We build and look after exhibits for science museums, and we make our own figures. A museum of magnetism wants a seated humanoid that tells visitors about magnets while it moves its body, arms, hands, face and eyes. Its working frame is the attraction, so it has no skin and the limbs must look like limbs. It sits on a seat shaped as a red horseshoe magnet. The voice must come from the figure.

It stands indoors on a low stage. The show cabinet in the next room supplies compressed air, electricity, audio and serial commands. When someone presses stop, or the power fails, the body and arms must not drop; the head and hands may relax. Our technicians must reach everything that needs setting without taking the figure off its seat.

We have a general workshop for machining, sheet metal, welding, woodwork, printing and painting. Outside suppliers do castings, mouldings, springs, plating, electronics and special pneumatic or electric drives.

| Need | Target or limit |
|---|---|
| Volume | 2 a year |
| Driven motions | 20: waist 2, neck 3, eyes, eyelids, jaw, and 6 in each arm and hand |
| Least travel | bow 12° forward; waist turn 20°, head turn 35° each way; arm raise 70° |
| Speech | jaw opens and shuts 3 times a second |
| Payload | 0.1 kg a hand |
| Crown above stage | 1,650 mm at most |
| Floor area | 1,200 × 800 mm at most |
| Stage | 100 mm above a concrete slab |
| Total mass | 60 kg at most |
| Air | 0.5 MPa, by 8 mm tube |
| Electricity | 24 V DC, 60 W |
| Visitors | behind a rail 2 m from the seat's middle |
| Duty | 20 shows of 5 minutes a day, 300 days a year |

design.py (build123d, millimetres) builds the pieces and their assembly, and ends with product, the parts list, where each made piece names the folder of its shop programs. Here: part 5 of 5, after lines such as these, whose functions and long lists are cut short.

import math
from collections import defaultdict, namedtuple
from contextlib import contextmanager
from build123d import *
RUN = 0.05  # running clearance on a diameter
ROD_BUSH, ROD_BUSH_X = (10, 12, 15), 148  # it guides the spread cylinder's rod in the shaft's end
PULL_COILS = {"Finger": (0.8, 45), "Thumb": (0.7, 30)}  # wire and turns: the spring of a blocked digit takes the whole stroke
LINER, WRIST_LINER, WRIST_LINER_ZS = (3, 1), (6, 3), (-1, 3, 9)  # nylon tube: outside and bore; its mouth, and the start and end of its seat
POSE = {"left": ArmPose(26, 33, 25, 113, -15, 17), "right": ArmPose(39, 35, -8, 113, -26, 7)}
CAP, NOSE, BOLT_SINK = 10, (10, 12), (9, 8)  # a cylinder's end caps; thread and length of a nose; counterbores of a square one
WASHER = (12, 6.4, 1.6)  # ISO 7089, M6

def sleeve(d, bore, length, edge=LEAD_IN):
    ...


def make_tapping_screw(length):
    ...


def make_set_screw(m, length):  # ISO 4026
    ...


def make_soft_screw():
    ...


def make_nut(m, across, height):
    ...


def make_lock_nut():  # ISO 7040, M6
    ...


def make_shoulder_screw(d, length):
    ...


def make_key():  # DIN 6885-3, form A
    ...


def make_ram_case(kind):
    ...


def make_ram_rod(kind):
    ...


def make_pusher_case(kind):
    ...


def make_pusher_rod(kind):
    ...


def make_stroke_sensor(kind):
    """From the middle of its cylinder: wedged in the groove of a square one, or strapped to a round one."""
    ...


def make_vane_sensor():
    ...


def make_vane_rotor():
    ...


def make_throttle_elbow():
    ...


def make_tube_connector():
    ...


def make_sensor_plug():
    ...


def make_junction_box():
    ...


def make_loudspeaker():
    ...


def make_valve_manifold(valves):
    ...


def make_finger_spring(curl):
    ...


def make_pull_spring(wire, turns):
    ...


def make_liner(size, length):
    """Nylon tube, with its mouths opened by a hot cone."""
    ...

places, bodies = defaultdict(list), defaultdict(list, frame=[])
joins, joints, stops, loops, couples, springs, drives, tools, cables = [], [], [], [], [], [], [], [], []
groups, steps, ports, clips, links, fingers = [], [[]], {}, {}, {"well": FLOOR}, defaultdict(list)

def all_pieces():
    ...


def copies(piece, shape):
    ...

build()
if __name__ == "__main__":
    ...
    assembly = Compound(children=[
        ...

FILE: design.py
        *copies("Jaw piston rod", make_ram_rod("Jaw")),  # Jaw piston rod
        *copies("Jaw sensor", make_stroke_sensor("Jaw")),  # Jaw sensor
        *copies("Junction box", make_junction_box()),  # Junction box
        *copies("Left finger spring", make_finger_spring(POSE["left"].curl)),  # Left finger spring
        *copies("Lid cylinder", make_ram_case("Lid")),  # Lid cylinder
        *copies("Lid piston rod", make_ram_rod("Lid")),  # Lid piston rod
        *copies("Lid sensor", make_stroke_sensor("Lid")),  # Lid sensor
        *copies("Liner 15", make_liner(LINER, 15)),  # Liner 15
        *copies("Liner 23", make_liner(LINER, 23)),  # Liner 23
        *copies("Liner 25", make_liner(LINER, 25)),  # Liner 25
        *copies("Liner 40", make_liner(LINER, 40)),  # Liner 40
        *copies("Lock nut M6", make_lock_nut()),  # Lock nut M6
        *copies("Loudspeaker", make_loudspeaker()),  # Loudspeaker
        *copies("Nod cylinder", make_ram_case("Nod")),  # Nod cylinder
        *copies("Nod piston rod", make_ram_rod("Nod")),  # Nod piston rod
        *copies("Nod sensor", make_stroke_sensor("Nod")),  # Nod sensor
        *copies("Nose nut", make_nut(NOSE[0], 14, 3)),  # Nose nut
        *copies("Nut M4", make_nut(4, 7, 3.2)),  # Nut M4
        *copies("Nylon washer M5", sleeve(10, 5.3, 1, 0.1)),  # Nylon washer M5
        *copies("Nylon-tipped screw", make_soft_screw()),  # Nylon-tipped screw
        *copies("Panel nut M16", make_nut(16, 19, 2.5)),  # Panel nut M16
        *copies("Parallel key", make_key()),  # Parallel key
        *copies("Raise cylinder", make_ram_case("Raise")),  # Raise cylinder
        *copies("Raise piston rod", make_ram_rod("Raise")),  # Raise piston rod
        *copies("Raise sensor", make_stroke_sensor("Raise")),  # Raise sensor
        *copies("Right finger spring", make_finger_spring(POSE["right"].curl)),  # Right finger spring
        *copies("Rod bush", sleeve(ROD_BUSH[1], ROD_BUSH[0] + RUN, ROD_BUSH[2])),  # Rod bush
        *copies("Sensor plug", make_sensor_plug()),  # Sensor plug
        *copies("Set screw M3x4", make_set_screw(3, 4)),  # Set screw M3x4
        *copies("Set screw M4x10", make_set_screw(4, 10)),  # Set screw M4x10
        *copies("Shoulder screw 10x16", make_shoulder_screw(10, 16)),  # Shoulder screw 10x16
        *copies("Shoulder screw 4x6", make_shoulder_screw(4, 6)),  # Shoulder screw 4x6
        *copies("Shoulder screw 5x6", make_shoulder_screw(5, 6)),  # Shoulder screw 5x6
        *copies("Shoulder screw 6x10", make_shoulder_screw(6, 10)),  # Shoulder screw 6x10
        *copies("Shoulder screw 6x6", make_shoulder_screw(6, 6)),  # Shoulder screw 6x6
        *copies("Shoulder screw 6x8", make_shoulder_screw(6, 8)),  # Shoulder screw 6x8
        *copies("Shoulder screw 8x10", make_shoulder_screw(8, 10)),  # Shoulder screw 8x10
        *copies("Shoulder screw 8x6", make_shoulder_screw(8, 6)),  # Shoulder screw 8x6
        *copies("Spread cylinder", make_pusher_case("Spread")),  # Spread cylinder
        *copies("Spread piston rod", make_pusher_rod("Spread")),  # Spread piston rod
        *copies("Spread sensor", make_stroke_sensor("Spread")),  # Spread sensor
        *copies("Tapping screw 2.9x13", make_tapping_screw(13)),  # Tapping screw 2.9x13
        *copies("Tapping screw 2.9x14", make_tapping_screw(14)),  # Tapping screw 2.9x14
        *copies("Tapping screw 2.9x9.5", make_tapping_screw(9.5)),  # Tapping screw 2.9x9.5
        *copies("Throttle elbow", make_throttle_elbow()),  # Throttle elbow
        *copies("Thumb pull spring", make_pull_spring(*PULL_COILS["Thumb"])),  # Thumb pull spring
        *copies("Tilt cylinder", make_ram_case("Tilt")),  # Tilt cylinder
        *copies("Tilt piston rod", make_ram_rod("Tilt")),  # Tilt piston rod
        *copies("Tilt sensor", make_stroke_sensor("Tilt")),  # Tilt sensor
        *copies("Tube connector", make_tube_connector()),  # Tube connector
        *copies("Turn cylinder", make_ram_case("Turn")),  # Turn cylinder
        *copies("Turn piston rod", make_ram_rod("Turn")),  # Turn piston rod
        *copies("Turn sensor", make_stroke_sensor("Turn")),  # Turn sensor
        *copies("Valve manifold 12", make_valve_manifold(12)),  # Valve manifold 12
        *copies("Valve manifold 4", make_valve_manifold(4)),  # Valve manifold 4
        *copies("Vane rotor", make_vane_rotor()),  # Vane rotor
        *copies("Vane sensor", make_vane_sensor()),  # Vane sensor
        *copies("Washer M6", sleeve(*WASHER, 0.1)),  # Washer M6
        *copies("Wrist cylinder", make_pusher_case("Wrist")),  # Wrist cylinder
        *copies("Wrist liner", make_liner(WRIST_LINER, WRIST_LINER_ZS[2] - WRIST_LINER_ZS[0])),  # Wrist liner
        *copies("Wrist piston rod", make_pusher_rod("Wrist")),  # Wrist piston rod
        *copies("Wrist sensor", make_stroke_sensor("Wrist")),  # Wrist sensor
    ])
    product = {
        "name": "Exposed-frame talking figure on a horseshoe magnet",
        "yearly": 2,
        "pieces": all_pieces(),
        "bodies": bodies,
        # Where two dowels locate a plate, their seats are reamed through that plate, and the pieces are marked as a pair
        "tolerances": {"together": [["Pelvis", "Upright"], ["Left bow cheek", "Bow deck"], ["Right bow cheek", "Bow deck"], ["Chest floor", "Chest plate"],
                                    ["Shoulder housing", "Bridge"], ["Arm base", "Shoulder cheek"]]},
        # Every metal thread but those of the lock nuts and of the four screws that go in dry has medium threadlocker, which is not listed
        # Glue: retaining compound in inner rings and palm sockets (where a set screw on the spigot's flat clocks each digit), epoxy in the eyeballs and on the liners, MS polymer under the heel plates
        "joins": joins,
        # These are the working ranges: the vane actuators' own stops are set to them, but the cylinders' stroke ends lie up to 5 degrees beyond
        "joints": joints,
        "stops": stops,
        "loops": loops,
        "couples": couples,
        "springs": springs,
        "drives": drives,
        "tools": tools,
        # Supplies, from the show cabinet and its compressor (both left out), through the ends of the well:
        #   RUN, 24 V, 1.4 A at most, by way of the cabinet's stop button: control socket, control cord, J1, self-resetting fuse F1 (2.5 A), all valves.
        #   LOGIC, 24 V, 0.75 A: control cord, J1, fuse F2 (1.1 A), the twenty sensors, and regulator U9, which gives 5 V to the controller and the converters.
        #   Air, 0.5 MPa: inlet union, dump valve, and the right, head, left and waist manifolds in a row, by 8 mm hose.
        # Drives: each side of each of the 20 pistons and vanes has a proportional pressure valve (42 mA), set by one output of the converters U1 to U5,
        #   through J2 to J5 and the cord of its manifold. Its 4 mm tube runs in that manifold's trunk to a connector, and on to its barb.
        #   The nine small cylinders of face, nod, tilt, wrists and fingers have a needle in each port: only the air in the barrel is their spring, and the needles damp it.
        # Sensors: every drive has one, 4 to 20 mA, read by U6 to U8 through an input that bears 24 V for good. Those of bow, turn and both raises go by their leads to the
        #   junction box, and down the right leg to J6; the other sixteen go with their tubes to the connectors, and in the trunks to J7 to J9.
        #   The red wire bonds the figure to the well.
        # Control: the cabinet sends the pose 100 times a second in checked frames, over a screened RS-485 pair of the control cord, to U11 and the controller U10.
        #   U10 reads all places and sets all pressures, which holds each pose against weight and leaks; no drive has a brake. It keeps the two settings of each drive to 150% together, to spare current. It reads the converters' chain back before
        #   it latches it, and keeps the hands off the thighs when the waist is bowed and turned, and off the face when the head is turned into a raised hand.
        # Stop: the button or a power cut drops RUN. On a lost sensor, a drive that lags, three bad frames or its own watchdog, U10 lets go of the dump valve (Q1, J10, D1).
        #   Either way the dump valve vents the rails, and without that air the check blocks shut both lines of bow, turn, raises, spreads, twists and elbows.
        #   Body and arms stay where they are, so no hand falls on a thigh; neck, face, wrists and fingers go limp on their throttles. Left so, the limbs creep down as
        #   their seals leak: the show ends with the waist straight, from where the hands pass outside the thighs. A start sets each valve to the pressure that its load
        #   needs before the rails fill and open the checks. For service the limbs are held and let down one by one with the bleed buttons.
        # Loudspeaker: from the cabinet's amplifier through J1 and J11, the speaker cord, the junction box and its lead.
        # The linkages have no guards and can pinch: the figure must stand out of the visitors' reach.
        "cables": cables,
        "order": groups + steps[0],
        "show": [
            {"move": {"waist bow": 10, "neck nod": 12, "eyelids": 40, "jaw": 14}, "seconds": 1},
            {"move": {"waist bow": 0, "neck nod": 0, "eyelids": 0, "jaw": 0, "waist turn": 18, "neck turn": 25, "eyes": 20,
                      "left shoulder raise": 25, "left shoulder spread": 35, "left elbow": -65, "left arm twist": -40, "left wrist": -12, "left fingers": -5}, "seconds": 1.5},
            {"move": {"jaw": 18, "neck tilt": 10, "left wrist": 25, "right fingers": 12}, "seconds": 0.7},
            {"move": {"waist turn": -18, "neck turn": -25, "eyes": -20, "jaw": 0, "neck tilt": -8,
                      "left shoulder raise": -10, "left shoulder spread": 0, "left elbow": -20, "left arm twist": 0, "left wrist": 0, "left fingers": 12,
                      "right shoulder raise": 30, "right shoulder spread": 30, "right elbow": -70, "right arm twist": 25, "right wrist": 30, "right fingers": -2}, "seconds": 1.8},
            {"move": {name["joint"]: 0 for name in drives}, "seconds": 1.4},
        ],
        "stands": False,
        "mounted": ["Pole sole-1", "Pole sole-2", "Well tray-1"],
        "spec": {"grams": 45000, "volts": 24, "watts": 60},
    }
